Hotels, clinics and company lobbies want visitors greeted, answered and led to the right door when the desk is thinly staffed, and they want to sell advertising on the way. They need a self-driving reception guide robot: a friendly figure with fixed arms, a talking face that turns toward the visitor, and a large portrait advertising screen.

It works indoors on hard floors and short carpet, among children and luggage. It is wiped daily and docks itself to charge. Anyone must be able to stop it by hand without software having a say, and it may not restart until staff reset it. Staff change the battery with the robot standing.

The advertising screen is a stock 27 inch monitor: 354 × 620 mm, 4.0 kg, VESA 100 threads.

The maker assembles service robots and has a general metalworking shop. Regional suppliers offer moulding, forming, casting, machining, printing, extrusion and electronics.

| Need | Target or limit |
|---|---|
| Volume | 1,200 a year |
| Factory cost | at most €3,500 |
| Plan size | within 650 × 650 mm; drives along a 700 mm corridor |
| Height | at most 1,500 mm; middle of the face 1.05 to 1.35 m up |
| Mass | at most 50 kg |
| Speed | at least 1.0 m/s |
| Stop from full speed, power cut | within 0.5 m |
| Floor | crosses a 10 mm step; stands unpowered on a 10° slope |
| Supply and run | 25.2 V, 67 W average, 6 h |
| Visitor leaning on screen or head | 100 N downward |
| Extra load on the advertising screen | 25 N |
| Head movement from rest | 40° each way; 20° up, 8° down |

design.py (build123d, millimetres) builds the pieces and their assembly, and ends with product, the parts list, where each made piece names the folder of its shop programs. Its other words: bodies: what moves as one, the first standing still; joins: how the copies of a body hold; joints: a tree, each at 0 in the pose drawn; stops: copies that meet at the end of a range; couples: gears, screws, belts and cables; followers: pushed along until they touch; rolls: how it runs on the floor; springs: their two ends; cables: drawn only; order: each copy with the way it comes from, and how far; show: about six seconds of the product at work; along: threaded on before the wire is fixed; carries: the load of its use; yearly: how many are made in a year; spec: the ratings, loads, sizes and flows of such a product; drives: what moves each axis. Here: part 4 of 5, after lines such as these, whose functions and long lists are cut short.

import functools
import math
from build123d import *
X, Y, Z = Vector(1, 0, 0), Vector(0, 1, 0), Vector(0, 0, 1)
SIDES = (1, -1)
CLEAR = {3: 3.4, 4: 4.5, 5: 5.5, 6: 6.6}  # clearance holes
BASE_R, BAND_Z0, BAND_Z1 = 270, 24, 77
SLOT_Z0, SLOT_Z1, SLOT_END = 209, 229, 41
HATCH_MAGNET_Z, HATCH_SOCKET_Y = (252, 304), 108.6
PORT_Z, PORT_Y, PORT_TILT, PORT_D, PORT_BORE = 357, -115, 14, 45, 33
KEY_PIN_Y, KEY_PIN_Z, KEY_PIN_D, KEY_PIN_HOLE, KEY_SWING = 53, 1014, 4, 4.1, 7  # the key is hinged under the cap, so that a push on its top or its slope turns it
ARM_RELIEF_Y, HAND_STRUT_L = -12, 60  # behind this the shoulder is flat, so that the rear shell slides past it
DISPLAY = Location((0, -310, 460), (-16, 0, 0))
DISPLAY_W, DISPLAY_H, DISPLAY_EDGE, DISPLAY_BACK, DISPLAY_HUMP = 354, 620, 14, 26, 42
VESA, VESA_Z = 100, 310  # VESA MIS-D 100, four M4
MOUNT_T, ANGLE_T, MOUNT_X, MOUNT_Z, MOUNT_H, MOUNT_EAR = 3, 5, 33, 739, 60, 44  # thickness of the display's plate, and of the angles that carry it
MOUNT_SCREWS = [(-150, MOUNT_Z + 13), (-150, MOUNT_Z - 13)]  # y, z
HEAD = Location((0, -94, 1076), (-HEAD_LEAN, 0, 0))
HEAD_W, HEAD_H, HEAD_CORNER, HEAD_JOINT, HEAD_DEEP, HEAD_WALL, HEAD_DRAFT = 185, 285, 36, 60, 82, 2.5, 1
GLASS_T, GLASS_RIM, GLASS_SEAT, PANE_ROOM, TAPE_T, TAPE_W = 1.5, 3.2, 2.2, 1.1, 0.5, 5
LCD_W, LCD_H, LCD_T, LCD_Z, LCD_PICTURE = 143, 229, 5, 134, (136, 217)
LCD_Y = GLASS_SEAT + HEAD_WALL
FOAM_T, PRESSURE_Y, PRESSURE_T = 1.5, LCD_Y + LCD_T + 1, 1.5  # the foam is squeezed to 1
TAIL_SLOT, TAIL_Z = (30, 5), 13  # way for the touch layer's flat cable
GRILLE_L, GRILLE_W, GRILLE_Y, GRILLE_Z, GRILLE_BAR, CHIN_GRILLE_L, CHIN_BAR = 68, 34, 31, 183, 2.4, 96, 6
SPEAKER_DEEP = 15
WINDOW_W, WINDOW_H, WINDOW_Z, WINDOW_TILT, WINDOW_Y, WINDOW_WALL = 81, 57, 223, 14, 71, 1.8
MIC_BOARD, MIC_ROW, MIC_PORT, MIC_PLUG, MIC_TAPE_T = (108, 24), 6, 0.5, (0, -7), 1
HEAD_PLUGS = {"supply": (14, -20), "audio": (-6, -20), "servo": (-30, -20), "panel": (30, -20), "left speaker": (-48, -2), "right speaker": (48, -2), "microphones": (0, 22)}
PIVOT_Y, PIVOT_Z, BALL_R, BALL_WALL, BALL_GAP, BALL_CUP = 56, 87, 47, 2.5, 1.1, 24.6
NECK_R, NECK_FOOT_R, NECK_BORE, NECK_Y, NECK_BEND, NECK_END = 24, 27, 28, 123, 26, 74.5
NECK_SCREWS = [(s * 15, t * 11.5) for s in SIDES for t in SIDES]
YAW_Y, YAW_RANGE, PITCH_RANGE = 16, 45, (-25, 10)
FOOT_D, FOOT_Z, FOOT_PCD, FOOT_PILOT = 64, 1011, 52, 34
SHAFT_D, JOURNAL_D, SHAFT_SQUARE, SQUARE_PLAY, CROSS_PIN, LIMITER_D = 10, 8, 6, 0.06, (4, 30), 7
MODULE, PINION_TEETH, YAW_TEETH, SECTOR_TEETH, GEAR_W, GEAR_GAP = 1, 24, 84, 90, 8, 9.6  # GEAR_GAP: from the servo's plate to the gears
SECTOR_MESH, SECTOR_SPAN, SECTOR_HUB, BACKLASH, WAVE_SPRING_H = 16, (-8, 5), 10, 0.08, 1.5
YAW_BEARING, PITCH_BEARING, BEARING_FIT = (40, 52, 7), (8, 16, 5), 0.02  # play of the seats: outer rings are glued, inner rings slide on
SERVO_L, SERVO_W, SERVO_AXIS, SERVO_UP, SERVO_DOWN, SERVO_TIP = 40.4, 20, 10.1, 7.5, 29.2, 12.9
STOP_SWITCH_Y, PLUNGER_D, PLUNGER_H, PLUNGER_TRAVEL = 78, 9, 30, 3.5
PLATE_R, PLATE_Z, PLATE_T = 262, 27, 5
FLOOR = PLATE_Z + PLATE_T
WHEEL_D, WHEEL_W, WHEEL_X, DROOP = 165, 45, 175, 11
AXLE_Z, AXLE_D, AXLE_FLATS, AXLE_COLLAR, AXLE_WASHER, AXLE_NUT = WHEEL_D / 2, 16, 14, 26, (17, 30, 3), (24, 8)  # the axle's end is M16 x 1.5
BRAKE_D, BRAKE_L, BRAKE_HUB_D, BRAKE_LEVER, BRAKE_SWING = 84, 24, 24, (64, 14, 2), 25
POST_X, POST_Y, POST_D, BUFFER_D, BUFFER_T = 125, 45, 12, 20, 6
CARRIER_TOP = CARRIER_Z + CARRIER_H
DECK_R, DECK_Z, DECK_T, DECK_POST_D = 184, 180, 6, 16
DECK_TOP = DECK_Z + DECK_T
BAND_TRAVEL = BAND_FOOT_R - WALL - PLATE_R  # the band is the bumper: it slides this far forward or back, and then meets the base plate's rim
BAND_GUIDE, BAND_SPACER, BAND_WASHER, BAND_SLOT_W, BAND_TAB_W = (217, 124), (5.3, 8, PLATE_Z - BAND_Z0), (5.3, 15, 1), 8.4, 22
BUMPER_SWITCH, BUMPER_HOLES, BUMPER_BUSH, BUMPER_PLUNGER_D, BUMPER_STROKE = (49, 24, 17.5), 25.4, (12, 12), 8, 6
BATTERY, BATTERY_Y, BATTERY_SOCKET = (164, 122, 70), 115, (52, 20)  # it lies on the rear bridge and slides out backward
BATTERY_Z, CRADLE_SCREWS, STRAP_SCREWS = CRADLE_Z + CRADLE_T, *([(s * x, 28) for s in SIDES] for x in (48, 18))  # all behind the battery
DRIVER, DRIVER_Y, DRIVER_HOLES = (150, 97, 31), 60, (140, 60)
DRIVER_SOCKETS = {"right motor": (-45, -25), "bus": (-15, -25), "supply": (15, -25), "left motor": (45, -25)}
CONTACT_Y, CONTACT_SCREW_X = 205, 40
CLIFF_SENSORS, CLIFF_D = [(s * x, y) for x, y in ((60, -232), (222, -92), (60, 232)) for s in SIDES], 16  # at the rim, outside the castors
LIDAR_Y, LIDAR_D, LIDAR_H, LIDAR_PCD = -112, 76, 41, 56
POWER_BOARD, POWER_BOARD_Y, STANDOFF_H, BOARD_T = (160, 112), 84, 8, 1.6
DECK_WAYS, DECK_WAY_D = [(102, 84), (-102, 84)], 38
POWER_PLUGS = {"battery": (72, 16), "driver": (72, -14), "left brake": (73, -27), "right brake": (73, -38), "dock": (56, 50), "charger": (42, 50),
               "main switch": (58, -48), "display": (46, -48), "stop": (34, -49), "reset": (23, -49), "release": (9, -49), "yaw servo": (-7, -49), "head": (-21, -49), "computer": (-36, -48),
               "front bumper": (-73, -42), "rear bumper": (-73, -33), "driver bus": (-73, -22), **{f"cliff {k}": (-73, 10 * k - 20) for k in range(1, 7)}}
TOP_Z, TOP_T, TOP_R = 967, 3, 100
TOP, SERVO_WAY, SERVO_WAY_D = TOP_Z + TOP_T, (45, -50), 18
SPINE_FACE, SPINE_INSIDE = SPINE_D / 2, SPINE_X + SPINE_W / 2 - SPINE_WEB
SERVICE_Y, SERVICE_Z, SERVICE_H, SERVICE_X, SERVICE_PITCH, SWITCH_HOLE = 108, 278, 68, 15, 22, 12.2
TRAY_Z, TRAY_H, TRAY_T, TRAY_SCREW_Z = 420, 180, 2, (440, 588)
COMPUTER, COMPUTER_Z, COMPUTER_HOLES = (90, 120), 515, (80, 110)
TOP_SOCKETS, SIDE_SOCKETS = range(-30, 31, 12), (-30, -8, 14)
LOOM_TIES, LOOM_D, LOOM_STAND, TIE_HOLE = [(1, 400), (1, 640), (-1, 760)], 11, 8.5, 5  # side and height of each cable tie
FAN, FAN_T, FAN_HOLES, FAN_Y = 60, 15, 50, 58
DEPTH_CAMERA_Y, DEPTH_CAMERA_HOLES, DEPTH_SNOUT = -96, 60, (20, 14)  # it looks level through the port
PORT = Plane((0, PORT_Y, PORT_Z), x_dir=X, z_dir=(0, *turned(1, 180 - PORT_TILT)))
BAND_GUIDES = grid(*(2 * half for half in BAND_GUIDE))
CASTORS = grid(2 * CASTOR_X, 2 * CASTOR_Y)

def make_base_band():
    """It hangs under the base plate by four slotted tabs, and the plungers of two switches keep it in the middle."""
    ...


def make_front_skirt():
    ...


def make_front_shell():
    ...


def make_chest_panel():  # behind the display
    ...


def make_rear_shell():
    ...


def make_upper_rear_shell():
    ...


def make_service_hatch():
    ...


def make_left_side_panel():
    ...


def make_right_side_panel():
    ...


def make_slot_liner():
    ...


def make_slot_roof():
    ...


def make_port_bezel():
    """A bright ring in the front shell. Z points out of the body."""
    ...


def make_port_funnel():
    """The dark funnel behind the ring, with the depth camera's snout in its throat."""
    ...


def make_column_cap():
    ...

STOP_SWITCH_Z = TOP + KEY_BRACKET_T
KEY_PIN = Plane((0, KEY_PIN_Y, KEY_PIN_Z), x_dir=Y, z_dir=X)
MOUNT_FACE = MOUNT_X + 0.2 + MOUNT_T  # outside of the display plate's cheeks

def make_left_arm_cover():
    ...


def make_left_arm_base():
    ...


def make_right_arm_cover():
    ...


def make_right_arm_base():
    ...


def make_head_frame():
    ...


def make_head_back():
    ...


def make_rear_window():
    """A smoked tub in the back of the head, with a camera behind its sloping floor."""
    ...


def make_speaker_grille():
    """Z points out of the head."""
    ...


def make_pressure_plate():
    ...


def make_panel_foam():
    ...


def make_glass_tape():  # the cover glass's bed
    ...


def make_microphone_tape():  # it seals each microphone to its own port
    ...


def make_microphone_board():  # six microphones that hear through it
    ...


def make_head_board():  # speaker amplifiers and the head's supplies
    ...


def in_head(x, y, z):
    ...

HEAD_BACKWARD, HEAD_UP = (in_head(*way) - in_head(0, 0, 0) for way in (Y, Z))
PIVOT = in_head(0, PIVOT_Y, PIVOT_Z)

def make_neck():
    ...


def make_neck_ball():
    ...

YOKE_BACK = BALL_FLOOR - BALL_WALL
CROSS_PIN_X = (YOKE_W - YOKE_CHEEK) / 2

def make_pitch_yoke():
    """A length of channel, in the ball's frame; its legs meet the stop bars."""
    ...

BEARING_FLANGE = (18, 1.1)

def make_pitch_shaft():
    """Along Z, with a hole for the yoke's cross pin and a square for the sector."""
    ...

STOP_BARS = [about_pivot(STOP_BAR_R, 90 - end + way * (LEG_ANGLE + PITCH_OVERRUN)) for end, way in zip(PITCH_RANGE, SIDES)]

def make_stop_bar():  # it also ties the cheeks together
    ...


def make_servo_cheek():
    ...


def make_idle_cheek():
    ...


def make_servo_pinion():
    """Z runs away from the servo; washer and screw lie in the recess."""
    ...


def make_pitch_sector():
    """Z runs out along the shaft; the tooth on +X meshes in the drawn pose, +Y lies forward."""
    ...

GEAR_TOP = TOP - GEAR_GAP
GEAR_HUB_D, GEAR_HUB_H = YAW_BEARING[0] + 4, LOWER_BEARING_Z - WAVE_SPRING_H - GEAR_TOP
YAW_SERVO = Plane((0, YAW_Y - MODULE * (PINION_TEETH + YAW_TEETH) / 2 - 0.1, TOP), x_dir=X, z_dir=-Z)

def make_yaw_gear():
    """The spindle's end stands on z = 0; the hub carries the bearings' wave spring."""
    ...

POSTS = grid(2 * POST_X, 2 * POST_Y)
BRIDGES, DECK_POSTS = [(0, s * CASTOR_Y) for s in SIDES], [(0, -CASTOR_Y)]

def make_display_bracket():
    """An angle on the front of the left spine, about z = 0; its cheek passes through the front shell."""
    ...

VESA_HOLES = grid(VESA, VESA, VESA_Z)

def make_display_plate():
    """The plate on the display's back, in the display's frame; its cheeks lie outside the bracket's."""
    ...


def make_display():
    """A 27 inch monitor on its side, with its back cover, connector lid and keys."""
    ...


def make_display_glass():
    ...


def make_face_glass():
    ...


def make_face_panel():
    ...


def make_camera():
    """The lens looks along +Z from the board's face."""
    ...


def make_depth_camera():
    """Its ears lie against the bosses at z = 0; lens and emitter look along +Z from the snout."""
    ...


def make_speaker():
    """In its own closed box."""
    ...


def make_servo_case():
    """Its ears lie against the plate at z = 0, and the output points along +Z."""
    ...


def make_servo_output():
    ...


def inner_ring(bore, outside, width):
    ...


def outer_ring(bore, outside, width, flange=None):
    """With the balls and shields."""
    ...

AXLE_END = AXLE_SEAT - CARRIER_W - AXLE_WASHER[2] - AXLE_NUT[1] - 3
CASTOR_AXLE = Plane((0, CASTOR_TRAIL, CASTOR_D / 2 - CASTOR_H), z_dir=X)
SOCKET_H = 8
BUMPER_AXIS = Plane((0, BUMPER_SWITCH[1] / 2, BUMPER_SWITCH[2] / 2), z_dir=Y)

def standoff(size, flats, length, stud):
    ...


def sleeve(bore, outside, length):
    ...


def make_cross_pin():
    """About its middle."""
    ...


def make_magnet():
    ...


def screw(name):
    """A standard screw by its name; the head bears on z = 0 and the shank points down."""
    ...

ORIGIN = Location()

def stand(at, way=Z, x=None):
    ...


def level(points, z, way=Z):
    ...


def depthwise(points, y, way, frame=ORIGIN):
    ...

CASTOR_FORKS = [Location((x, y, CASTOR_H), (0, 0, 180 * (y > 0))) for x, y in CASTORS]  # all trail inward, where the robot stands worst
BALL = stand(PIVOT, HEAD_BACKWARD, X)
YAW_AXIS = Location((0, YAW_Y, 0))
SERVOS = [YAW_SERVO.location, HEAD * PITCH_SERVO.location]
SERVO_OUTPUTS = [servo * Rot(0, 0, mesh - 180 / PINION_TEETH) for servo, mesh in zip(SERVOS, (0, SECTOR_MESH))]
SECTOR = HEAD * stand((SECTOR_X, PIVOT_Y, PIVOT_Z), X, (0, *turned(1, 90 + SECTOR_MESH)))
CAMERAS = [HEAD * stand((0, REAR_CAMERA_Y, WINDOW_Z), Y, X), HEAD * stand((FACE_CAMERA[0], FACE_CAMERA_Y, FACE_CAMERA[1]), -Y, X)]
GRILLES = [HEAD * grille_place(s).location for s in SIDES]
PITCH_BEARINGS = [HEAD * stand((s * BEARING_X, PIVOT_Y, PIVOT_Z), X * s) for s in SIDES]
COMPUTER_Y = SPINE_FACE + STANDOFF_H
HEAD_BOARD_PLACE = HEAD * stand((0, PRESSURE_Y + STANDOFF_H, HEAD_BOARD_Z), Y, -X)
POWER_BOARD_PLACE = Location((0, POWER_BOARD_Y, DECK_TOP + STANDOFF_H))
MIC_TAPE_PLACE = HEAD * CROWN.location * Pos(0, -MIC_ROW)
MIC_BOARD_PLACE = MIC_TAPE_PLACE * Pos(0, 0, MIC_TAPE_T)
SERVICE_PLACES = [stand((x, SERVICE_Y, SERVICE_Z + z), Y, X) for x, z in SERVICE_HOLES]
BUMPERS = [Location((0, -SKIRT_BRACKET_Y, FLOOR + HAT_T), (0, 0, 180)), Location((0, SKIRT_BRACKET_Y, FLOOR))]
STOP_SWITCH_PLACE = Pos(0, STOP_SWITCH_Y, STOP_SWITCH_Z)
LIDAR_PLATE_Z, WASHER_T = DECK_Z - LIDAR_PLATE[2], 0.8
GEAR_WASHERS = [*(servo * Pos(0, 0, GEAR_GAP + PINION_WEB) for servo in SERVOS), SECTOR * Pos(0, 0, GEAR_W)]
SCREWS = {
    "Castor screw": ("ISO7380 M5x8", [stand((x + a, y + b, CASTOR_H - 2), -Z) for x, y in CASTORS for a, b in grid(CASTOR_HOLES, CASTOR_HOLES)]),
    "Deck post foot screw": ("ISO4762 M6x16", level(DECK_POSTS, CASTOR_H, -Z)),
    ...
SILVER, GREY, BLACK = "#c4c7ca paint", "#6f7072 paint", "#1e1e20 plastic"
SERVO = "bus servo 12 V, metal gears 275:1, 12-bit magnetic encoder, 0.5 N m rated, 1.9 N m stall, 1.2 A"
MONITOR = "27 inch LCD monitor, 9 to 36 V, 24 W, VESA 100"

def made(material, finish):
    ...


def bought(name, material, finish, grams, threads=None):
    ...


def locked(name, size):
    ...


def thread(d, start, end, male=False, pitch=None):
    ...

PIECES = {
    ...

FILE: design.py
    "Wave spring": (lambda: sleeve(YAW_BEARING[0] + 0.2, GEAR_HUB_D, WAVE_SPRING_H), {**bought("wave spring 40.2 x 44, free height 3, 90 N at 1.5", "spring steel", "blackened steel", 1.5), "flexible": True},
                    [YAW_AXIS * Pos(0, 0, GEAR_TOP + GEAR_HUB_H)]),
    "Yaw gear": (make_yaw_gear, made("aluminium 6061-T6", "aluminium"), [YAW_AXIS * Pos(0, 0, GEAR_TOP)]),
    "Servo case": (make_servo_case, bought(SERVO, "PA6-GF30", BLACK, 58), SERVOS),
    "Servo output": (make_servo_output, bought(SERVO, "steel", "brass", 3, [thread(3, (0, 0, SERVO_TIP), (0, 0, SERVO_TIP - 7))]), SERVO_OUTPUTS),
    "Servo pinion": (make_servo_pinion, made("brass C360", "brass"), [output * Pos(0, 0, GEAR_GAP) for output in SERVO_OUTPUTS]),
    "Gear washer": (lambda: sleeve(3.2, 9, WASHER_T), bought("large washer ISO 7093 M3, 3.2 x 9 x 0.8", "steel", "zinc steel", 0.35), GEAR_WASHERS),
    "Neck": (make_neck, made("aluminium A356", "#58595b paint"), [ORIGIN]),
    "Neck ball": (make_neck_ball, made("acetal (POM)", "#77787a plastic"), [BALL]),
    "Compression limiter": (lambda: sleeve(CLEAR[4], LIMITER_D, BALL_WALL), bought("knurled compression limiter 4.5 x 7 x 2.5", "brass", "brass", 0.5), [BALL * Pos(*p, YOKE_BACK) for p in NECK_SCREWS]),
    "Pitch yoke": (make_pitch_yoke, made("aluminium 6063-T6", "aluminium"), [BALL]),
    "Pitch shaft": (make_pitch_shaft, made("alloy steel 42CrMo4", "blackened steel"), [stand(PIVOT, X, -HEAD_BACKWARD)]),
    "Cross pin": (make_cross_pin, {**bought("slotted spring pin ISO 8752 4 x 30, heavy duty, 11.24 kN", "spring steel", "blackened steel", 1.8), "flexible": True}, [BALL * stand((CROSS_PIN_X, 0, 0), Y)]),
    "Pitch bearing inner ring": (lambda: inner_ring(*PITCH_BEARING), bought("flanged ball bearing F688ZZ, 8 x 16 x 5", "bearing steel", "ground steel", 1.2), PITCH_BEARINGS),
    "Pitch bearing outer ring": (lambda: outer_ring(*PITCH_BEARING, BEARING_FLANGE), bought("flanged ball bearing F688ZZ, 8 x 16 x 5", "bearing steel", "ground steel", 3), PITCH_BEARINGS),
    "Servo cheek": (make_servo_cheek, made("aluminium 5052-H32", "aluminium"), [HEAD]),
    "Idle cheek": (make_idle_cheek, made("aluminium 5052-H32", "aluminium"), [HEAD]),
    "Stop bar": (make_stop_bar, made("free-cutting steel 11SMnPb30", "zinc steel"), [HEAD * stand((0, *p), X) for p in STOP_BARS]),
    "Pitch sector": (make_pitch_sector, made("aluminium 6061-T6", "aluminium"), [SECTOR]),
    "Head back": (make_head_back, made("PC-ABS", SILVER), [HEAD]),
    "Head frame": (make_head_frame, made("PC-ABS", "#8b8c8e paint"), [HEAD]),
    "Rear window": (make_rear_window, made("PC", "#2a2a2c plastic"), [HEAD]),
    "Speaker grille": (make_speaker_grille, made("ABS", "#8b8c8e plastic"), GRILLES),
    "Speaker": (make_speaker, bought("loudspeaker in a closed box 70 x 36 x 15, 8 ohm 2 W", "ABS", BLACK, 36), [grille * Pos(0, 0, -HEAD_WALL - 1.8) for grille in GRILLES]),
    "Glass tape": (make_glass_tape, made("foam", "black foam"), [HEAD * stand((0, GLASS_SEAT, HEAD_H / 2), -Y, X)]),
    "Face glass": (make_face_glass, bought("toughened cover glass 1.5 mm with touch layer, camera window", "glass", "#151517 plastic", 183), [HEAD]),
    "Face panel": (make_face_panel, bought("10.1 inch LCD panel, 1200 x 1920, 12 V 3 W", "glass", BLACK, 190), [HEAD]),
    "Panel foam": (make_panel_foam, made("foam", "dark grey foam"), [HEAD * stand((0, LCD_Y + LCD_T, LCD_Z), Y, -X)]),
    "Pressure plate": (make_pressure_plate, made("aluminium 5052-H32", "aluminium"), [HEAD]),
    "Head board": (make_head_board, made("FR4", "green"), [HEAD_BOARD_PLACE]),
    "Microphone tape": (make_microphone_tape, made("foam", "black foam"), [MIC_TAPE_PLACE]),
    "Microphone board": (make_microphone_board, made("FR4", "green"), [MIC_BOARD_PLACE]),
    "Camera": (make_camera, bought("USB camera module 38 x 14, 5 V 0.7 W", "FR4", BLACK, 4), CAMERAS),
    "Depth camera": (make_depth_camera, bought("USB time-of-flight depth camera, 100 x 75 degrees, 0.2 to 4 m, 5 V 2 W", "aluminium", BLACK, 60), [stand((0, DEPTH_CAMERA_Y, PORT_Z), -Y, X)]),
    "Base band": (make_base_band, made("ABS", "#303032 plastic"), [ORIGIN]),
    "Band spacer": (lambda: sleeve(*BAND_SPACER), bought("round spacer 5.3 x 8 x 3", "brass", "nickel", 0.7), level(BAND_GUIDES, BAND_Z0)),
    "Band washer": (lambda: sleeve(*BAND_WASHER), bought("large washer ISO 7093 M5, 5.3 x 15 x 1", "steel", "zinc steel", 1.2), level(BAND_GUIDES, BAND_Z0, -Z)),
    "Front skirt": (make_front_skirt, made("ABS", SILVER), [ORIGIN]),
    "Front shell": (make_front_shell, made("ABS", SILVER), [ORIGIN]),
    "Chest panel": (make_chest_panel, made("ABS", GREY), [ORIGIN]),
    "Rear shell": (make_rear_shell, made("ABS", SILVER), [ORIGIN]),
    "Upper rear shell": (make_upper_rear_shell, made("ABS", SILVER), [ORIGIN]),
    "Service hatch": (make_service_hatch, made("ABS", SILVER), [ORIGIN]),
    "Hatch magnet": (make_magnet, {"bought": "MAGNET 6x3"}, depthwise([(0, z) for z in HATCH_MAGNET_Z], SERVICE_Y, Y)),
    "Left side panel": (make_left_side_panel, made("ABS", GREY), [ORIGIN]),
    "Right side panel": (make_right_side_panel, made("ABS", GREY), [ORIGIN]),
    "Slot liner": (make_slot_liner, made("ABS", "#3a3a3c plastic"), [ORIGIN]),
    "Slot roof": (make_slot_roof, made("ABS", "#3a3a3c plastic"), [Pos(0, 0, SLOT_Z1)]),
    "Port bezel": (make_port_bezel, made("ABS", "chrome"), [PORT.location]),
    "Port funnel": (make_port_funnel, made("ABS", "#4a4b4d plastic"), [PORT.location]),
    "Column cap": (make_column_cap, made("ABS", GREY), [ORIGIN]),
    "Left arm base": (make_left_arm_base, made("ABS", SILVER), [ORIGIN]),
    "Left arm cover": (make_left_arm_cover, made("ABS", SILVER), [ORIGIN]),
    "Right arm base": (make_right_arm_base, made("ABS", SILVER), [ORIGIN]),
    "Right arm cover": (make_right_arm_cover, made("ABS", SILVER), [ORIGIN]),
    "Display bracket": (make_display_bracket, made("structural steel S355", "black paint"), [Location((0, 0, MOUNT_Z), (0, turn, 0)) for turn in (0, 180)]),
    "Display plate": (make_display_plate, made("mild steel S235", "black paint"), [DISPLAY]),
    "Hand strut": (lambda: standoff(5, 8, HAND_STRUT_L, 12), bought("hexagon standoff M5 x 60, male and female, stud 12 long", "steel", "blackened steel", 25, [thread(5, (0, 0, 0), (0, 0, -12), True), thread(5, (0, 0, HAND_STRUT_L), (0, 0, HAND_STRUT_L - 10))]),
                   [stand((s * MOUNT_FACE, *MOUNT_SCREWS[0]), X * s) for s in SIDES]),
    "Display": (make_display, bought(MONITOR, "ABS", "#262628 plastic", 3100, [thread(4, (x, DISPLAY_HUMP, z), (x, DISPLAY_HUMP - 10, z)) for x, z in VESA_HOLES]), [DISPLAY]),
    "Display screen": (make_display_glass, bought(MONITOR, "glass", "#141418 plastic", 900), [DISPLAY]),
    **{name: (functools.partial(screw, size), {"bought": locked(name, size)}, places) for name, (size, places) in SCREWS.items()},
}


def folder_of(name):
    return name.lower().replace(" ", "_")


def copies(name):
    build, _, places = PIECES[name]
    piece = build()
    return [piece.moved(place) for place in places]


def named(name, *numbers):
    """The names of some copies of a piece, or of all."""
    return [f"{name}-{n}" for n in numbers or range(1, len(PIECES[name][2]) + 1)]


def first(*names):
    return [f"{name}-1" for name in names]


def every(*names):
    return [copy for name in names for copy in named(name)]


def listed(vector):
    return [round(v, 4) for v in Vector(vector)]


def put(what, way=Z, travel=120):
    return [{"put": [what] if isinstance(what, str) else what, "from": listed(way), "travel": travel}]


def drive(name, *numbers, sense=1, travel=None):
    """Puts copies in along their own axes."""
    steps = {}
    for copy in named(name, *numbers):
        place = PIECES[name][2][int(copy.rpartition("-")[2]) - 1]
        steps.setdefault(tuple(listed(place.z_axis.direction * sense)), []).append(copy)
    length = travel or float(SCREWS[name][0].partition("x")[2]) + 2
    return [step for way, some in steps.items() for step in put(some, way, length)]


def group(name, base, *steps):
    """Built aside, on its first piece."""
    return [{"group": name, "steps": [{"put": base}, *(step for some in steps for step in some)]}]


def hub_motor(k):
    return [f"Hub motor {part}-{k}" for part in ("stator", "rotor", "tyre", "brake", "brake lever")] + [copy for ring in ("inner", "outer") for copy in named(f"Hub motor bearing {ring} ring", *two(k))]


def castor(k):
    return [f"Castor {part}-{k}" for part in ("plate", "fork", "wheel")]


def bearing(name, k):
    return [f"{name} {ring} ring-{k}" for ring in ("inner", "outer")]


def servo(k):
    return [f"Servo case-{k}", f"Servo output-{k}"]


def fitted(name, k, small, numbers, way=Z, travel=120, sense=1):
    """A piece is given its nuts, sockets or studs aside, and is then put in."""
    title = f"{name} {k}".lower()
    return [*group(title, named(name, k), drive(small, *numbers, sense=sense, travel=12)), *put("@" + title, way, travel)]


def two(k, before=0):
    return before + 2 * k - 1, before + 2 * k


def wheel_unit(k):
    return [*group(f"wheel unit {k}", named("Wheel carrier", k), drive("Guide bush", *two(k), sense=-1, travel=60), put(hub_motor(k), -Z, 60), drive("Axle washer", k, travel=20), drive("Axle nut", k, travel=15),
                   *[step for n in two(k) for step in (put(f"Guide post-{n}", Z, 90), put(f"Bump stop-{n}", -Z, 10), put(f"Bump stop-{n + 4}", Z, 80), put(f"Post sleeve-{n}", Z, 70))]),
            *put(f"@wheel unit {k}", Z, 60), *drive("Guide post foot screw", *two(k))]


def bridge_unit(k, *load):
    castors = [n + 1 for n, (_, y) in enumerate(CASTORS) if y * BRIDGES[k - 1][1] > 0]
    return [*group(f"bridge {k}", named("Castor bridge", k), *load, *[put(castor(n), -Z, 80) + drive("Castor screw", *range(4 * n - 3, 4 * n + 1)) for n in castors]),
            *put(f"@bridge {k}", Z, 100), *drive("Bridge screw", *range(4 * k - 3, 4 * k + 1))]


PORT_OUT = PORT.z_dir
ARMS = [("Left", X, (9, 10, 11)), ("Right", -X, (12, 13, 14))]  # with the numbers of their studs
ORDER = [
    {"put": first("Base plate")},
    *put(first("Charging block") + named("Charging contact"), -Z, 20), *drive("Contact screw"), *put(named("Cliff sensor"), Z, 15),
    *put("Trim weight-1"), *drive("Weight screw"), *put("Motor driver-1"), *drive("Driver screw"), *[step for k in (1, 2, 3) for step in fitted("Skirt bracket", k, "Cover nut", two(k))], *drive("Skirt bracket screw"),
    *[step for k in (1, 2) for step in put([f"Bumper switch-{k}", f"Bumper switch plunger-{k}"], Z, 50)], *drive("Bumper switch screw"),
    *bridge_unit(1, put("Battery cradle-1", Z, 20), drive("Cradle screw")), *bridge_unit(2, put("Deck post-1", Z, 20), drive("Deck post foot screw")),
    *wheel_unit(1), *wheel_unit(2), *put(named("Wheel spring")),
    *group("deck", first("Deck"), put(named("Deck grommet"), Z, 12), put(named("Board standoff"), Z, 10), put("Power board-1"), drive("Power board screw"), put(named("Spine")), drive("Spine foot screw"), drive("Loom tie", travel=20)),
    *put("@deck"), *drive("Deck screw"), *put("Slot liner-1", Z, 800), *drive("Liner screw"), *put("Slot roof-1", Z, 800), *drive("Roof screw"),
    *group("lidar", first("Lidar plate"), put(named("Lidar spacer"), Z, 10), put(first("Lidar base", "Lidar window")), drive("Lidar screw")),
    {"put": ["@lidar"], "path": [[0, 0, -55], [70, 0, 0], [0, -130, 0]]}, *drive("Lidar plate screw"),
    *group("yaw housing", first("Yaw housing"), put(bearing("Yaw bearing", 1), -Z, 12), put(bearing("Yaw bearing", 2), Z, 12)),
    *group("shoulders", first("Top plate"), put("Grommet-1", Z, 10), put("@yaw housing", Z, 10), drive("Housing screw"), put(servo(1), Z, 20), drive("Servo screw", 1, 2, 3, 4), put("Servo pinion-1", -Z, 10), put("Gear washer-1", -Z, 10),
           drive("Gear screw", 1), put("Key bracket-1", Z, 30), drive("Key bracket screw"), put(first("Stop switch", "Stop switch plunger"), Z, 80), put("Stop switch nut-1", -Z, 30),
           [{"put": first("Emergency stop key"), "path": [[0, 8, 0], [0, 0, 40]]}], put("Key pin-1", X, 70), put("Key pin clip-1", -Y, 6)),
    *put("@shoulders", Z, 40), *drive("Spine top screw"), *put("Column cap-1", Z, 60), *drive("Cap screw"),
    *group("servo cheek", first("Servo cheek"), drive("Chin nut", 1, travel=12), put(servo(2), -X, 20), drive("Servo screw", 5, 6, 7, 8), put("Servo pinion-2", X, 10), put("Gear washer-2", X, 10), drive("Gear screw", 2),
           put(named("Stop bar"), -X, 10), drive("Stop bar screw", 1, 2)),
    *group("idle cheek", first("Idle cheek"), drive("Chin nut", 2, travel=12)),
    *group("ball", first("Neck ball"), drive("Compression limiter", sense=-1, travel=20)),
    *group("pitch drive", first("Pitch yoke"), put("Pitch shaft-1", X, 100), drive("Cross pin", travel=40), put("@ball", HEAD_BACKWARD, 30), put(bearing("Pitch bearing", 1), X, 20), put(bearing("Pitch bearing", 2), -X, 10),
           put("@servo cheek", X, 110), put("@idle cheek", -X, 10), drive("Stop bar screw", 3, 4), put("Pitch sector-1", X, 20), put("Gear washer-3", X, 10), drive("Gear screw", 3)),
    *group("head back", first("Head back"), put("Rear window-1", HEAD_BACKWARD, 30), put("Camera-1", -HEAD_BACKWARD, 10), drive("Camera screw", 1, 2), drive("Ball stud", 19, 20, sense=-1, travel=12),
           put("@pitch drive", -HEAD_BACKWARD, 50), drive("Cheek screw")),
    *group("pressure plate", first("Pressure plate"), put(named("Clinch standoff", 5, 6, 7, 8), -HEAD_BACKWARD, 10)),
    *group("face", first("Head frame"), drive("Stud socket", 19, 20, travel=12), drive("Microphone tape", travel=10), [{"put": first("Microphone board"), "path": [listed(MIC_BOARD_PLACE.z_axis.direction * 7), listed(HEAD_BACKWARD * 60)]}],
           put("Face panel-1", HEAD_BACKWARD, 60), put("Panel foam-1", HEAD_BACKWARD, 60), put("@pressure plate", HEAD_BACKWARD, 60), drive("Pressure plate screw"),
           drive("Speaker grille", sense=-1, travel=12), drive("Speaker", sense=-1, travel=12), put("Camera-2", HEAD_BACKWARD, 60), drive("Camera screw", 3, 4), put("Head board-1", HEAD_BACKWARD, 60), drive("Head board screw"),
           put("Glass tape-1", -HEAD_BACKWARD, 10), put("Face glass-1", -HEAD_BACKWARD, 10)),
    # With the two screws under its chin out, the face pulls off its studs, glass and all
    *group("neck", first("Neck"), put("Yaw spindle-1", -Z, 10), drive("Neck foot screw"), put("@head back", -HEAD_BACKWARD, 70), drive("Yoke screw"), put("@face", -HEAD_BACKWARD, 70), drive("Head screw")),
    *put("@neck", Z, 70), *put("Wave spring-1", -Z, 12), *fitted("Yaw gear", 1, "Yaw stop screw", [1], -Z, 20), *drive("Yaw gear screw"),
    *group("computer", first("Computer tray"), put(named("Clinch standoff", 1, 2, 3, 4), -Y, 10), put(named("Fan nut"), -Z, 10), put(first("Fan frame", "Fan rotor"), Z, 20), drive("Fan screw"),
           put(first("Computer", "Computer heat sink"), Y, 70), drive("Computer screw")),
    *group("service", first("Service panel"), put(every("Main switch", "Reset button", "Brake switch", "Charging socket", "Service socket"), Y, 30), put(named("Panel nut"), -Y, 30)),
    *put("@computer", Y), *put("@service", Y), *[step for k in range(1, 5) for step in fitted("Shell bracket", k, "Stud socket", two(k), Y)], *drive("Rear bracket screw"),
    *[step for k in (5, 6, 7) for step in fitted("Shell bracket", k, "Cover nut", two(k, -2), -Y)], *fitted("Shell bracket", 8, "Stud socket", two(8), -Y), *drive("Front bracket screw"),
    *[step for k in (1, 2) for step in fitted("Display bracket", k, "Display nut", two(k), -Y)], *drive("Display bracket screw"),
    *put("Left side panel-1", X, 200), *put("Right side panel-1", -X, 200), *drive("Side panel screw"), *drive("Lip screw", 1, 2, 3, 4),
    *group("port", first("Port bezel"), put("Port funnel-1", -PORT_OUT, 10)),
    *group("front shell", first("Front shell"), put("@port", PORT_OUT, 30), put("Depth camera-1", Y, 60), drive("Depth camera screw"), drive("Ball stud", *two(8), sense=-1, travel=12)),
    *put("Front skirt-1", -Y, 160), *drive("Lip screw", 5, 6), *put("@front shell", -Y, 180), *put("Chest panel-1", -Y), *drive("Front shell screw"),
    *put("Base band-1", -Z, 80), *put(named("Band spacer"), -Z, 10), *put(named("Band washer"), -Z, 10), *drive("Band screw"),
    *group("display", first("Display", "Display screen"), put("Display plate-1", DISPLAY.y_axis.direction, 10), drive("VESA screw")), *put("@display", -Y, 60), *drive("Display screw"), *drive("Hand strut", travel=14),
    *[step for side, way, studs in ARMS for step in fitted(f"{side} arm base", 1, "Stud socket", studs, way, 50)], *drive("Shoulder screw"), *drive("Hand screw"),
    *[step for side, way, studs in ARMS for step in fitted(f"{side} arm cover", 1, "Ball stud", studs, way, 20, -1)],
    # What is serviced goes in last, from behind, with the robot standing on its wheels
    *group("strap", first("Battery strap"), drive("Battery pad", travel=8), drive("Battery buffer", travel=12), drive("Stud socket", 17, 18, travel=12)), *put("Battery-1", Y, 200), *put("@strap", Y, 100), *drive("Strap screw"),
    *fitted("Upper rear shell", 1, "Ball stud", range(5, 9), Y, sense=-1), *fitted("Rear shell", 1, "Ball stud", (1, 2, 3, 4, 17, 18), Y, 200, -1), *fitted("Service hatch", 1, "Hatch magnet", (1, 2), Y, 70, -1),
]

BODIES = {
    "frame": first("Base plate"),
    **{f"{side} carrier": [f"{name}-{k}" for name in ("Wheel carrier", "Hub motor stator", "Hub motor brake", "Axle washer", "Axle nut")] + named("Guide bush", *two(k)) + named("Hub motor bearing inner ring", *two(k))
       for k, side in ((1, "left"), (2, "right"))},
    **{f"{side} wheel": named("Hub motor rotor", k) + named("Hub motor tyre", k) + named("Hub motor bearing outer ring", *two(k)) for k, side in ((1, "left"), (2, "right"))},
    **{f"castor {part} {k}": named(f"Castor {part}", k) for k in range(1, 5) for part in ("fork", "wheel")},
    "neck": every("Neck", "Yaw spindle", "Wave spring", "Yaw gear", "Yaw gear screw", "Yaw stop screw", "Neck foot screw", "Yaw bearing inner ring", "Neck ball", "Compression limiter", "Pitch yoke", "Yoke screw", "Cross pin",
                  "Pitch shaft", "Pitch bearing inner ring", "Pitch sector") + ["Gear washer-3", "Gear screw-3"],
    "head": every("Head back", "Head frame", "Rear window", "Speaker grille", "Speaker", "Glass tape", "Face glass", "Face panel", "Panel foam", "Pressure plate", "Pressure plate screw", "Head board", "Head board screw", "Head screw",
                  "Microphone tape", "Microphone board", "Camera", "Camera screw", "Servo cheek", "Idle cheek", "Chin nut", "Cheek screw", "Stop bar", "Stop bar screw", "Pitch bearing outer ring")
    + named("Ball stud", 19, 20) + named("Stud socket", 19, 20) + named("Clinch standoff", 5, 6, 7, 8) + named("Servo screw", 5, 6, 7, 8) + ["Servo case-2"],
    **{f"{axis} pinion": [f"{name}-{k}" for name in ("Servo output", "Servo pinion", "Gear washer", "Gear screw")] for k, axis in ((1, "yaw"), (2, "pitch"))},
    **{f"{side} brake lever": named("Hub motor brake lever", k) for k, side in ((1, "left"), (2, "right"))},
    "band": first("Base band"),
    **{f"{end} plunger": named("Bumper switch plunger", k) for k, end in ((1, "front"), (2, "rear"))},
    "stop key": first("Emergency stop key"),
    "stop plunger": first("Stop switch plunger"),
    "fan rotor": first("Fan rotor"),
    "hatch": every("Service hatch", "Hatch magnet"),
}


def joined(name, holder, how, *numbers):
    return [[copy, holder, how] for copy in named(name, *numbers)]


JOINS = [
    *[pair for k in (1, 2) for pair in joined("Guide bush", f"Wheel carrier-{k}", "glue", *two(k)) + joined("Display nut", f"Display bracket-{k}", "press", *two(k))],
    *[pair for k in range(1, 5) for pair in joined("Bump stop", f"Guide post-{k}", "press", k, k + 4)],
    *[pair for k in (1, 2, 3) for pair in joined("Cover nut", f"Skirt bracket-{k}", "press", *two(k)) + joined("Cover nut", f"Shell bracket-{k + 4}", "press", *two(k, 6))],
    *[pair for k in (1, 2, 3, 4, 8) for pair in joined("Stud socket", f"Shell bracket-{k}", "snap", *two(k))],
    *joined("Stud socket", "Battery strap-1", "snap", 17, 18), *joined("Stud socket", "Head frame-1", "snap", 19, 20), ["Chin nut-1", "Servo cheek-1", "press"], ["Chin nut-2", "Idle cheek-1", "press"],
    *[pair for side, _, studs in ARMS for pair in joined("Stud socket", f"{side} arm base-1", "glue", *studs)],
    *[[stud, socket, "snap"] for stud, socket in zip(named("Ball stud"), named("Stud socket"))],
    *[[f"Loom tie-{n}", f"Spine-{1 + SIDES.index(side)}", "snap"] for n, (side, _) in enumerate(LOOM_TIES, 1)],
    *joined("Cliff sensor", "Base plate-1", "snap"), *joined("Deck grommet", "Deck-1", "snap"), *joined("Grommet", "Top plate-1", "snap"),
    *joined("Clinch standoff", "Computer tray-1", "press", 1, 2, 3, 4), *joined("Clinch standoff", "Pressure plate-1", "press", 5, 6, 7, 8), *joined("Fan nut", "Computer tray-1", "press"),
    *joined("Cross pin", "Pitch yoke-1", "press"), *joined("Cross pin", "Pitch shaft-1", "press"), *joined("Compression limiter", "Neck ball-1", "press"),
    *joined("Yaw bearing outer ring", "Yaw housing-1", "glue"), *joined("Pitch bearing outer ring", "Servo cheek-1", "glue", 1), *joined("Pitch bearing outer ring", "Idle cheek-1", "glue", 2),
    *joined("Hatch magnet", "Service hatch-1", "glue"), ["Battery pad-1", "Battery strap-1", "glue"], ["Battery buffer-1", "Battery strap-1", "glue"], ["Key pin clip-1", "Key pin-1", "snap"], ["Panel foam-1", "Face panel-1", "glue"],
    *[pair for k in (1, 2) for pair in ([f"Speaker grille-{k}", "Head frame-1", "glue"], [f"Speaker-{k}", f"Speaker grille-{k}", "glue"])],
    ["Glass tape-1", "Head frame-1", "glue"], ["Face glass-1", "Glass tape-1", "glue"], ["Rear window-1", "Head back-1", "glue"], ["Port bezel-1", "Front shell-1", "glue"], ["Port funnel-1", "Port bezel-1", "glue"],
    ["Microphone tape-1", "Head frame-1", "glue"], ["Microphone board-1", "Microphone tape-1", "glue"],
    ["Computer heat sink-1", "Computer-1", "glue"], *joined("Charging contact", "Charging block-1", "glue"),  # these come screwed on and moulded in by their makers
]


def joint(name, kind, on, moves, at, axis, **more):
    return {"name": name, "type": kind, "on": on, "moves": moves, "at": listed(at), "axis": listed(axis), **more}


JOINTS = [
    *[entry for k, (s, side) in enumerate(zip(SIDES, ("left", "right")), 1) for entry in (
        joint(f"{side} suspension", "slide", "frame", f"{side} carrier", (s * POST_X, 0, AXLE_Z), Z, range=[-DROOP, 0], holds_by="load"),  # springs press the wheel onto the floor, which sets its height
        joint(f"{side} wheel", "hinge", f"{side} carrier", f"{side} wheel", (s * WHEEL_X, 0, AXLE_Z), X),
        joint(f"{side} brake release", "hinge", f"{side} carrier", f"{side} brake lever", (s * WHEEL_X, 0, AXLE_Z), X, range=[0, BRAKE_SWING], holds_by=named("Hub motor brake", k) + named("Hub motor brake lever", k)))],
    joint("bumper", "slide", "frame", "band", (0, 0, BAND_Z0), Y, range=[-BAND_TRAVEL, BAND_TRAVEL]),
    *[joint(f"{end} bumper switch", "slide", "frame", f"{end} plunger", (switch * BUMPER_AXIS.location).position, way, range=[0, BUMPER_STROKE]) for end, switch, way in zip(("front", "rear"), BUMPERS, (Y, -Y))],
    *[entry for k, fork in enumerate(CASTOR_FORKS, 1) for entry in (
        joint(f"castor swivel {k}", "hinge", "frame", f"castor fork {k}", fork.position, Z),
        joint(f"castor wheel {k}", "hinge", f"castor fork {k}", f"castor wheel {k}", (fork * CASTOR_AXLE.location).position, X))],
    joint("head yaw", "hinge", "frame", "neck", (0, YAW_Y, TOP), Z, range=[-YAW_RANGE, YAW_RANGE]),
    joint("head pitch", "hinge", "neck", "head", PIVOT, X, range=list(PITCH_RANGE)),  # no brake: a head that sinks without power comes to rest on a stop bar; the servo's torque limit is set to its rated torque, 30 N between head and neck
    joint("yaw pinion", "hinge", "frame", "yaw pinion", SERVOS[0].position, Z),
    joint("pitch pinion", "hinge", "head", "pitch pinion", SERVOS[1].position, X),
    joint("stop key", "hinge", "frame", "stop key", KEY_PIN.origin, -X, range=[0, KEY_SWING], holds_by="hand"),
    joint("stop switch", "slide", "frame", "stop plunger", STOP_SWITCH_PLACE.position, -Z, range=[0, PLUNGER_TRAVEL], holds_by=first("Stop switch", "Stop switch plunger")),
    joint("hatch", "slide", "frame", "hatch", (0, SERVICE_Y, SERVICE_Z), Y, range=[0, 80], loose=True),  # two magnets hold it on the service panel, and a push on its edge tips it out
    joint("fan", "hinge", "frame", "fan rotor", (0, FAN_Y, TRAY_Z), Z),
]


PLUG_H = 9


def cable(d, *points, finish="black rubber"):
    """Each point is a place on the frame, or (place, way), or (place, way, body); a way left out follows the neighbours."""
    points = [(*p, "frame")[:3] if isinstance(p[0], (tuple, Vector)) else (p, None, "frame") for p in points]
    places = [Vector(p[0]) for p in points]
    runs = [(b - a).normalized() for a, b in zip(places, places[1:])]
    ways = [Vector(way or runs[max(k - 1, 0)] + runs[min(k, len(runs) - 1)]).normalized() for k, (_, way, _) in enumerate(points)]
    return {"d": d, "finish": finish, "through": [[body, listed(at), listed(way)] for (_, _, body), at, way in zip(points, places, ways)]}


def head_point(x, y, z, way=None, body="head"):
    return in_head(x, y, z), way and in_head(*way) - in_head(0, 0, 0), body


def power_plug(name, way=Z):
    return (POWER_BOARD_PLACE * Pos(*POWER_PLUGS[name], BOARD_T + PLUG_H)).position, way


def head_plug(name, way=HEAD_BACKWARD):
    return (HEAD_BOARD_PLACE * Pos(*HEAD_PLUGS[name], BOARD_T + PLUG_H)).position, way, "head"


def driver_socket(name, way):
    x, y = DRIVER_SOCKETS[name]
    return (x, DRIVER_Y + y, FLOOR + DRIVER[2] + SOCKET_H), way


SOCKET_Y = COMPUTER_Y + BOARD_T + SOCKET_H / 2


def top_socket(k):
    return (TOP_SOCKETS[k], SOCKET_Y, COMPUTER_Z + COMPUTER[1] / 2), Z


def to_side_socket(side, k, start):
    """Up beside the brackets from a height, and into the computer's side."""
    x, z = side * (COMPUTER[0] / 2 + 16 + 6 * k), COMPUTER_Z + SIDE_SOCKETS[k]
    return ((x, SOCKET_Y, start), Z), ((x, SOCKET_Y, z - 18 - 6 * k), Z), ((side * COMPUTER[0] / 2, SOCKET_Y, z), -X * side)


def through_deck(k, x, y, z=DECK_Z + DECK_T / 2):
    return (DECK_WAYS[k][0] + x, DECK_WAYS[k][1] + y, z), Z


def onto_board(name, *way):
    """Through the deck, and in half a circle onto a plug."""
    plug, _ = power_plug(name)
    span = plug - through_deck(*way, plug.Z)[0]
    return through_deck(*way), (plug - span, Z), (plug - span / 2 + Z * span.length / 2, span), power_plug(name, -Z)


def through_ties(side, x, y):
    """Straight through the ties in one spine's channel, at a place in the loom."""
    return [((side * (SPINE_INSIDE - LOOM_STAND) + x, y, z + end), Z) for s, z in LOOM_TIES if s == side for end in (-15, 15)]


def up_the_spine(name, x, y):
    return power_plug(name), ((24 + 1.5 * x, 6 + 1.5 * y, 300), None), *through_ties(1, x, y)


def through_neck(x, out):
    """Through spindle, neck and yoke, over the pitch shaft, and round the upper stop bar."""
    knee_y, knee_z, (bar_y, bar_z) = NECK_Y - NECK_BEND, PIVOT_Z - NECK_BEND, STOP_BARS[1]
    return (((x, YAW_Y + out - 3, GEAR_TOP - 70), Z), ((x, YAW_Y + out - 3, FOOT_Z - 12), Z, "neck"), head_point(x, NECK_Y + out, knee_z - 50, Z, "neck"), head_point(x, NECK_Y + out, knee_z, Z, "neck"),
            head_point(x, knee_y, PIVOT_Z + out, -Y, "neck"), head_point(x, NECK_END - 1, PIVOT_Z + out, -Y, "neck"), head_point(x, PIVOT_Y, PIVOT_Z + 10, None, "neck"),
            head_point(x, bar_y, bar_z - 14), head_point(x, bar_y - 13, bar_z), head_point(1.3 * x, bar_y - 10, bar_z + 16))


def to_head(socket, in_loom, in_neck):
    return top_socket(socket), ((TOP_SOCKETS[socket] - 6, 28, TRAY_Z + TRAY_H + 30), None), ((-32 + 1.5 * in_loom[0], 6 + 1.5 * in_loom[1], 690), None), *through_ties(-1, *in_loom), *through_neck(*in_neck)


def hub_lead(side, name):
    return cable(6, ((side * (WHEEL_X + AXLE_END), 0, AXLE_Z), -X * side, f"{name} carrier"), (side * 68, -2, AXLE_Z + 12), ((side * 49, 18, AXLE_Z + 16), (-side * 0.4, 1, -0.3)), driver_socket(f"{name} motor", -Z))


def brake_lead(side, name, *way):
    """It leaves the axle beside the motor's lead."""
    return cable(2.5, ((side * (WHEEL_X + AXLE_END), -2, AXLE_Z + 2), -X * side, f"{name} carrier"), (side * 80, -14, AXLE_Z + 18), *way, *onto_board(f"{name} brake", 0, -6, -5 + 4 * side))


def cliff_lead(k, *way):
    """Each sensor has a lead and an input of its own."""
    return cable(3, ((*CLIFF_SENSORS[k - 1], FLOOR + 14), Z), *way, *onto_board(f"cliff {k}", 1, -7, 3.4 * k - 12))


def bumper_lead(k, name, place, *way):
    back = BUMPERS[k] * Pos(-BUMPER_SWITCH[0] / 3, -BUMPER_SWITCH[1] / 2, BUMPER_SWITCH[2] / 2)
    return cable(2.5, (back.position, -back.y_axis.direction), *way, *onto_board(f"{name} bumper", 1, *place))


def service_lead(k, name, *way, d=3.5, finish="red rubber"):
    back = SERVICE_PLACES[k] * Pos(0, 0, -24 if k < 3 else -18)
    return cable(d, (back.position, -Y), *way, power_plug(name, -Z), finish=finish)


def camera_plug(k):
    return (CAMERAS[k] * Pos(0, 0, -4.2)).position, CAMERAS[k].z_axis.direction, "head"


def pair(lead, apart):
    """A red and a black wire, side by side along a lead's way."""
    shifted = lambda side: [[body, listed(Vector(at) + apart * side), way] for body, at, way in lead["through"]]
    return [{**lead, "finish": f"{colour} rubber", "through": shifted(side)} for side, colour in zip(SIDES, ("red", "black"))]


def speaker_leads(side, name):
    return pair(cable(1.3, head_plug(f"{name} speaker"), head_point(side * 54, 42, 214), head_point(side * 61, 36, GRILLE_Z + 12), head_point(side * (HEAD_W / 2 - 4.8 - SPEAKER_DEEP), GRILLE_Y, GRILLE_Z + 4, X * side)), HEAD_UP)


def to_display(x):
    return ((x, -SPINE_FACE, MOUNT_Z), -Y), ((DISPLAY * Pos(x, DISPLAY_HUMP, VESA_Z)).position, -DISPLAY.y_axis.direction)

CABLES = [
    cable(6, ((BATTERY_SOCKET[0], BATTERY_Y + BATTERY[1] / 2 + SOCKET_H, BATTERY_Z + BATTERY_SOCKET[1]), Y), ((73, 204, 124), X), ((96, 182, 128), -Y), (106, 125, 138), *onto_board("battery", 0, 7, 3), finish="red rubber"),
    cable(6, driver_socket("supply", Z), (30, 34, 112), (76, 38, 134), (102, 56, 146), *onto_board("driver", 0, 7, -7), finish="red rubber"),
    cable(4, ((0, CONTACT_Y, PLATE_Z + 12), Z), ((0, CONTACT_Y + 3, 70), Z), (25, 215, 100), (70, 206, 112), (98, 165, 114), (98, 125, 124), *onto_board("dock", 0, -2, 10), finish="red rubber"),
    hub_lead(1, "left"), hub_lead(-1, "right"), brake_lead(1, "left", (92, 20, 140)), brake_lead(-1, "right", (-30, -10, 135), (74, 26, 156), (93, 54, 162)),
    cable(3.5, driver_socket("bus", Z), (-30, 34, 112), (-74, 38, 136), (-95, 56, 152), *onto_board("driver bus", 1, 3, -9)),
    cliff_lead(1, (58, -227, 88), (48, -205, 114), (20, -140, 126), (-60, -44, 134), (-100, 30, 140)), cliff_lead(2, (-58, -227, 88), (-62, -203, 114), (-88, -110, 124), (-102, 30, 130)),
    cliff_lead(3, (218, -95, 80), (185, -102, 114), (100, -86, 134), (0, -44, 146), (-96, 24, 148)), cliff_lead(4, (-218, -95, 80), (-185, -102, 114), (-116, -84, 132), (-103, -40, 136), (-105, 35, 136)),
    cliff_lead(5, (55, 230, 72), (20, 228, 88), (-40, 222, 100), (-80, 200, 112), (-104, 152, 116), (-108, 110, 136)), cliff_lead(6, (-62, 228, 85), (-86, 203, 114), (-110, 154, 122), (-111, 114, 142)),
    bumper_lead(0, "front", (-2, -12), (14, -170, 46), (-10, -100, 66), (-60, -50, 112), (-92, 20, 154), (-100, 56, 160)),
    bumper_lead(1, "rear", (-1, 12), ((-20, 213, 54), Z), (-30, 213, 90), (-68, 205, 109), (-97, 160, 112), (-100, 118, 130)),
    cable(3.5, ((0, LIDAR_Y, DECK_TOP), -Z), ((0, LIDAR_Y + 2, LIDAR_PLATE_Z - 3), None), (-14, -90, 158), (-88, 40, 162), through_deck(1, 4, 0), (-90, 58, 245), *to_side_socket(-1, 2, 320)),
    cable(5, power_plug("computer"), (-50, 35, 228), *to_side_socket(-1, 0, 280)),
    *pair(cable(1.3, ((-FAN / 2, FAN_Y, TRAY_Z + 8), -X), (-56, 50, TRAY_Z + 18), *to_side_socket(-1, 1, TRAY_Z + 45)), Y),
    service_lead(0, "main switch", (24, 62, 284), (32, 50, 244), (50, 40, 226), d=4), service_lead(1, "reset", (-10, 62, 286), (16, 42, 244), d=2.5), service_lead(2, "release", (13, 62, 268), (9, 40, 236)),
    service_lead(3, "charger", (-4, 76, 262), (6, 84, 238), (24, 112, 232), (38, 130, 224), d=4),
    cable(3.5, ((SERVICE_X, SERVICE_Y - 18, SERVICE_Z - SERVICE_PITCH), -Y), (24, 72, 270), (33, 70, 314), (62, 50, 342), *to_side_socket(1, 2, 372)),
    cable(3.5, ((-SERVICE_X, SERVICE_Y - 18, SERVICE_Z - SERVICE_PITCH), -Y), (-26, 70, 270), (-22, 60, 312), (34, 50, 334), *to_side_socket(1, 0, 372)),
    cable(3.5, ((0, DEPTH_CAMERA_Y + 16, PORT_Z), Y), (6, -10, 346), (38, 30, 334), *to_side_socket(1, 1, 372)),
    cable(3, *up_the_spine("stop", 3, 0), ((26, 10, 800), Z), (8, 52, 900), ((0, STOP_SWITCH_Y, STOP_SWITCH_Z - 28), Z), finish="red rubber"),
    cable(3, *up_the_spine("yaw servo", -3, 0), ((24, -10, 880), Z), ((*SERVO_WAY, TOP_Z), Z), ((SERVO_AXIS + 12, YAW_SERVO.origin.Y, TOP + 24), -X), ((SERVO_AXIS, YAW_SERVO.origin.Y, TOP + 24), -X)),
    cable(4, *up_the_spine("display", 0, -2.6), (20, 0, MOUNT_Z - 35), *to_display(5), finish="red rubber"),
    cable(6, top_socket(5), ((2, 4, MOUNT_Z - 45), Z), *to_display(-4)),
    cable(4, *up_the_spine("head", 0, 2.6), *through_neck(4.2, 6), head_point(-6, 46, 180), head_plug("supply", -HEAD_BACKWARD), finish="red rubber"),
    cable(4, *to_head(2, (0, -2.8), (-4.2, 6)), head_point(-4, 32, LCD_Z + 16), head_point(0, LCD_Y + LCD_T, LCD_Z + 30, -Y)),
    cable(4, *to_head(3, (0, 2.8), (0, 7)), head_point(4, 46, 185, Z), head_plug("audio", -HEAD_BACKWARD)),
    cable(3.5, *to_head(1, (-3.3, 0), (-8.4, 3)), head_point(-12, 38, 190, Z), head_point(-8, 42, WINDOW_Z - 8), camera_plug(0)),
    cable(3.5, *to_head(4, (3.3, 0), (8.4, 3)), head_point(16, 38, 190, Z), head_point(21, 42, 246, Z), camera_plug(1)),
    cable(3, head_plug("servo"), head_point(28, 44, 194), ((SERVOS[1] * Pos(SERVO_AXIS - SERVO_L, 0, 5 - SERVO_DOWN)).position, -HEAD_UP, "head")),
    cable(2.5, head_plug("panel"), head_point(-24, 38, 188), head_point(-12, LCD_Y + LCD_T, LCD_Z + 30, -Y)),
    cable(2.5, ((MIC_BOARD_PLACE * Pos(*MIC_PLUG, BOARD_T + PLUG_H)).position, MIC_BOARD_PLACE.z_axis.direction, "head"), head_point(0, 44, 258, -Z), head_plug("microphones", -HEAD_BACKWARD)),
    cable(0.4, head_point(0, GLASS_SEAT - TAPE_T, TAIL_Z, Y), head_point(0, PRESSURE_Y, TAIL_Z, Y), head_point(0, PRESSURE_Y + 4, TAIL_Z + 4, Z), head_point(12, PRESSURE_Y + 4, LCD_Z + 26, Z),
          head_point(12, LCD_Y + LCD_T, LCD_Z + 30, -Y), finish="orange plastic"),  # the glass's flat touch cable, to its socket on the face panel
    *speaker_leads(1, "left"), *speaker_leads(-1, "right"),
]

if __name__ == "__main__":
    assembly = Compound(children=[
        *copies("Base plate"),  # Base plate
        *copies("Castor bridge"),  # Castor bridge
        *copies("Castor plate"),  # Castor plate
        *copies("Castor fork"),  # Castor fork
        *copies("Castor wheel"),  # Castor wheel
        *copies("Skirt bracket"),  # Skirt bracket
        *copies("Guide post"),  # Guide post
        *copies("Deck post"),  # Deck post
        *copies("Wheel carrier"),  # Wheel carrier
        *copies("Axle washer"),  # Axle washer
        *copies("Axle nut"),  # Axle nut
        *copies("Guide bush"),  # Guide bush
        *copies("Bump stop"),  # Bump stop
        *copies("Post sleeve"),  # Post sleeve
        *copies("Wheel spring"),  # Wheel spring
        *copies("Hub motor stator"),  # Hub motor stator
        *copies("Hub motor brake"),  # Hub motor brake
        *copies("Hub motor brake lever"),  # Hub motor brake lever
        *copies("Hub motor bearing inner ring"),  # Hub motor bearing inner ring
        *copies("Hub motor bearing outer ring"),  # Hub motor bearing outer ring
        *copies("Hub motor rotor"),  # Hub motor rotor
        *copies("Hub motor tyre"),  # Hub motor tyre
        *copies("Battery"),  # Battery
        *copies("Battery pad"),  # Battery pad
        *copies("Battery buffer"),  # Battery buffer
        *copies("Battery strap"),  # Battery strap
        *copies("Battery cradle"),  # Battery cradle
        *copies("Trim weight"),  # Trim weight
        *copies("Motor driver"),  # Motor driver
        *copies("Charging block"),  # Charging block
        *copies("Charging contact"),  # Charging contact
        *copies("Cliff sensor"),  # Cliff sensor
        *copies("Bumper switch"),  # Bumper switch
        *copies("Bumper switch plunger"),  # Bumper switch plunger
        *copies("Deck"),  # Deck
        *copies("Deck grommet"),  # Deck grommet
        *copies("Lidar plate"),  # Lidar plate
        *copies("Lidar spacer"),  # Lidar spacer
        *copies("Lidar base"),  # Lidar base
        *copies("Lidar window"),  # Lidar window
        *copies("Board standoff"),  # Board standoff
        *copies("Power board"),  # Power board
        *copies("Spine"),  # Spine
        *copies("Loom tie"),  # Loom tie
        *copies("Shell bracket"),  # Shell bracket
        *copies("Stud socket"),  # Stud socket
        *copies("Ball stud"),  # Ball stud
        *copies("Fan nut"),  # Fan nut
        *copies("Chin nut"),  # Chin nut
        *copies("Cover nut"),  # Cover nut
        *copies("Display nut"),  # Display nut
        *copies("Service panel"),  # Service panel
        *copies("Main switch"),  # Main switch
        *copies("Reset button"),  # Reset button
        *copies("Brake switch"),  # Brake switch
        *copies("Charging socket"),  # Charging socket
        *copies("Service socket"),  # Service socket
        *copies("Panel nut"),  # Panel nut
        *copies("Computer tray"),  # Computer tray
        *copies("Clinch standoff"),  # Clinch standoff
        *copies("Computer"),  # Computer
        *copies("Computer heat sink"),  # Computer heat sink
        *copies("Fan frame"),  # Fan frame
        *copies("Fan rotor"),  # Fan rotor
        *copies("Top plate"),  # Top plate
        *copies("Grommet"),  # Grommet
        *copies("Stop switch"),  # Stop switch
        *copies("Stop switch plunger"),  # Stop switch plunger
        *copies("Stop switch nut"),  # Stop switch nut
        *copies("Emergency stop key"),  # Emergency stop key
        *copies("Key bracket"),  # Key bracket
        *copies("Key pin"),  # Key pin
        *copies("Key pin clip"),  # Key pin clip
        *copies("Yaw housing"),  # Yaw housing
        *copies("Yaw bearing outer ring"),  # Yaw bearing outer ring
        *copies("Yaw bearing inner ring"),  # Yaw bearing inner ring
        *copies("Yaw spindle"),  # Yaw spindle
        *copies("Wave spring"),  # Wave spring
        *copies("Yaw gear"),  # Yaw gear
        *copies("Servo case"),  # Servo case
        *copies("Servo output"),  # Servo output
        *copies("Servo pinion"),  # Servo pinion
        *copies("Gear washer"),  # Gear washer
        *copies("Neck"),  # Neck
        *copies("Neck ball"),  # Neck ball
        *copies("Compression limiter"),  # Compression limiter
        *copies("Pitch yoke"),  # Pitch yoke
        *copies("Pitch shaft"),  # Pitch shaft
        *copies("Cross pin"),  # Cross pin
        *copies("Pitch bearing inner ring"),  # Pitch bearing inner ring
        *copies("Pitch bearing outer ring"),  # Pitch bearing outer ring
        *copies("Servo cheek"),  # Servo cheek
        *copies("Idle cheek"),  # Idle cheek
        *copies("Stop bar"),  # Stop bar
        *copies("Pitch sector"),  # Pitch sector
        *copies("Head back"),  # Head back
        *copies("Head frame"),  # Head frame
        *copies("Rear window"),  # Rear window
        *copies("Speaker grille"),  # Speaker grille
        *copies("Speaker"),  # Speaker
        *copies("Glass tape"),  # Glass tape
        *copies("Face glass"),  # Face glass
        *copies("Face panel"),  # Face panel
        *copies("Panel foam"),  # Panel foam
        *copies("Pressure plate"),  # Pressure plate
        *copies("Head board"),  # Head board
        *copies("Microphone tape"),  # Microphone tape
        *copies("Microphone board"),  # Microphone board
        *copies("Camera"),  # Camera
        *copies("Depth camera"),  # Depth camera
        *copies("Base band"),  # Base band
        *copies("Band spacer"),  # Band spacer
        *copies("Band washer"),  # Band washer
        *copies("Front skirt"),  # Front skirt
        *copies("Front shell"),  # Front shell
        *copies("Chest panel"),  # Chest panel
        *copies("Rear shell"),  # Rear shell
        *copies("Upper rear shell"),  # Upper rear shell
        *copies("Service hatch"),  # Service hatch
        *copies("Hatch magnet"),  # Hatch magnet
        *copies("Left side panel"),  # Left side panel
        *copies("Right side panel"),  # Right side panel
        *copies("Slot liner"),  # Slot liner
        *copies("Slot roof"),  # Slot roof
        *copies("Port bezel"),  # Port bezel
        *copies("Port funnel"),  # Port funnel
        *copies("Column cap"),  # Column cap
        *copies("Left arm base"),  # Left arm base
        *copies("Left arm cover"),  # Left arm cover
        *copies("Right arm base"),  # Right arm base
        *copies("Right arm cover"),  # Right arm cover
        *copies("Display bracket"),  # Display bracket
        *copies("Display plate"),  # Display plate
        *copies("Hand strut"),  # Hand strut
        *copies("Display"),  # Display
        *copies("Display screen"),  # Display screen
        *copies("Castor screw"),  # Castor screw
        *copies("Deck post foot screw"),  # Deck post foot screw
        *copies("Bridge screw"),  # Bridge screw
        *copies("Skirt bracket screw"),  # Skirt bracket screw
        *copies("Strap screw"),  # Strap screw
        *copies("Cradle screw"),  # Cradle screw
        *copies("Weight screw"),  # Weight screw
        *copies("Bumper switch screw"),  # Bumper switch screw
        *copies("Driver screw"),  # Driver screw
        *copies("Contact screw"),  # Contact screw
        *copies("Guide post foot screw"),  # Guide post foot screw
        *copies("Deck screw"),  # Deck screw
        *copies("Lidar screw"),  # Lidar screw
        *copies("Lidar plate screw"),  # Lidar plate screw
        *copies("Power board screw"),  # Power board screw
        *copies("Spine foot screw"),  # Spine foot screw
        *copies("Spine top screw"),  # Spine top screw
        *copies("Liner screw"),  # Liner screw
        *copies("Roof screw"),  # Roof screw
        *copies("Housing screw"),  # Housing screw
        *copies("Yaw stop screw"),  # Yaw stop screw
        *copies("Servo screw"),  # Servo screw
        *copies("Gear screw"),  # Gear screw
        *copies("Key bracket screw"),  # Key bracket screw
        *copies("Cap screw"),  # Cap screw
        *copies("Neck foot screw"),  # Neck foot screw
        *copies("Yaw gear screw"),  # Yaw gear screw
        *copies("Computer screw"),  # Computer screw
        *copies("Fan screw"),  # Fan screw
        *copies("Front shell screw"),  # Front shell screw
        *copies("Lip screw"),  # Lip screw
        *copies("Band screw"),  # Band screw
        *copies("Camera screw"),  # Camera screw
        *copies("Depth camera screw"),  # Depth camera screw
        *copies("Stop bar screw"),  # Stop bar screw
        *copies("Cheek screw"),  # Cheek screw
        *copies("Yoke screw"),  # Yoke screw
        *copies("Pressure plate screw"),  # Pressure plate screw
        *copies("Head board screw"),  # Head board screw
        *copies("Head screw"),  # Head screw
        *copies("VESA screw"),  # VESA screw
        *copies("Display screw"),  # Display screw
        *copies("Hand screw"),  # Hand screw
        *copies("Rear bracket screw"),  # Rear bracket screw
        *copies("Front bracket screw"),  # Front bracket screw
        *copies("Display bracket screw"),  # Display bracket screw
        *copies("Side panel screw"),  # Side panel screw
        *copies("Shoulder screw"),  # Shoulder screw
    ])

product = {
    "name": "Reception guide robot with advertising screen",
    "yearly": 1200,
    "pieces": {name: kind if "bought" in kind else {"folder": folder_of(name), **kind} for name, (_, kind, _) in PIECES.items()},
    "bodies": BODIES,
    "joins": JOINS,
    "joints": JOINTS,
    "stops": [*[{"joint": f"{side} suspension", "at": at, "between": [meets, f"Bump stop-{stop}"]} for side, k, n in (("left", 1, 1), ("right", 2, 3))
                for at, meets, stop in ((-DROOP, f"Guide bush-{n}", n), (0, f"Wheel carrier-{k}", n + 4))],
              *[{"joint": "bumper", "at": s * BAND_TRAVEL, "between": first("Base band", "Base plate")} for s in SIDES],
              *[{"joint": "stop key", "at": at, "between": first("Emergency stop key", "Key bracket")} for at in (0, KEY_SWING)]],
    "followers": [{"joint": "stop switch", "between": first("Stop switch plunger", "Emergency stop key"), "toward": -1},
                  *[{"joint": f"{end} bumper switch", "between": [f"Bumper switch plunger-{k}", "Base band-1"], "toward": -1} for k, end in ((1, "front"), (2, "rear"))]],
    "couples": [{"follows": "yaw pinion", "drive": "head yaw", "ratio": -YAW_TEETH / PINION_TEETH, "between": ["Servo pinion-1", "Yaw gear-1"]},
                {"follows": "pitch pinion", "drive": "head pitch", "ratio": SECTOR_TEETH / PINION_TEETH, "between": ["Servo pinion-2", "Pitch sector-1"]}],
    "springs": [{"copy": f"Wheel spring-{n}", "from": ["frame", [x, y, DECK_Z]], "to": ["left carrier" if x > 0 else "right carrier", [x, y, CARRIER_TOP]]} for n, (x, y) in enumerate(POSTS, 1)],
    "rolls": {"along": [0, -1, 0], "wheels": [["left wheel", "Hub motor tyre-1"], ["right wheel", "Hub motor tyre-2"], *[[f"castor wheel {k}", f"Castor wheel-{k}"] for k in range(1, 5)]]},
    "drives": [*[{"joint": f"{side} wheel", "by": [f"Hub motor stator-{k}", f"Hub motor rotor-{k}"], "rated": 4, "peak": 10, "speed": 840, "brake": True} for k, side in ((1, "left"), (2, "right"))],
               {"joint": "head yaw", "by": servo(1), "rated": 1.5, "peak": 5.5, "speed": 60},
               {"joint": "head pitch", "by": servo(2), "rated": 1.6, "peak": 6, "speed": 45}],
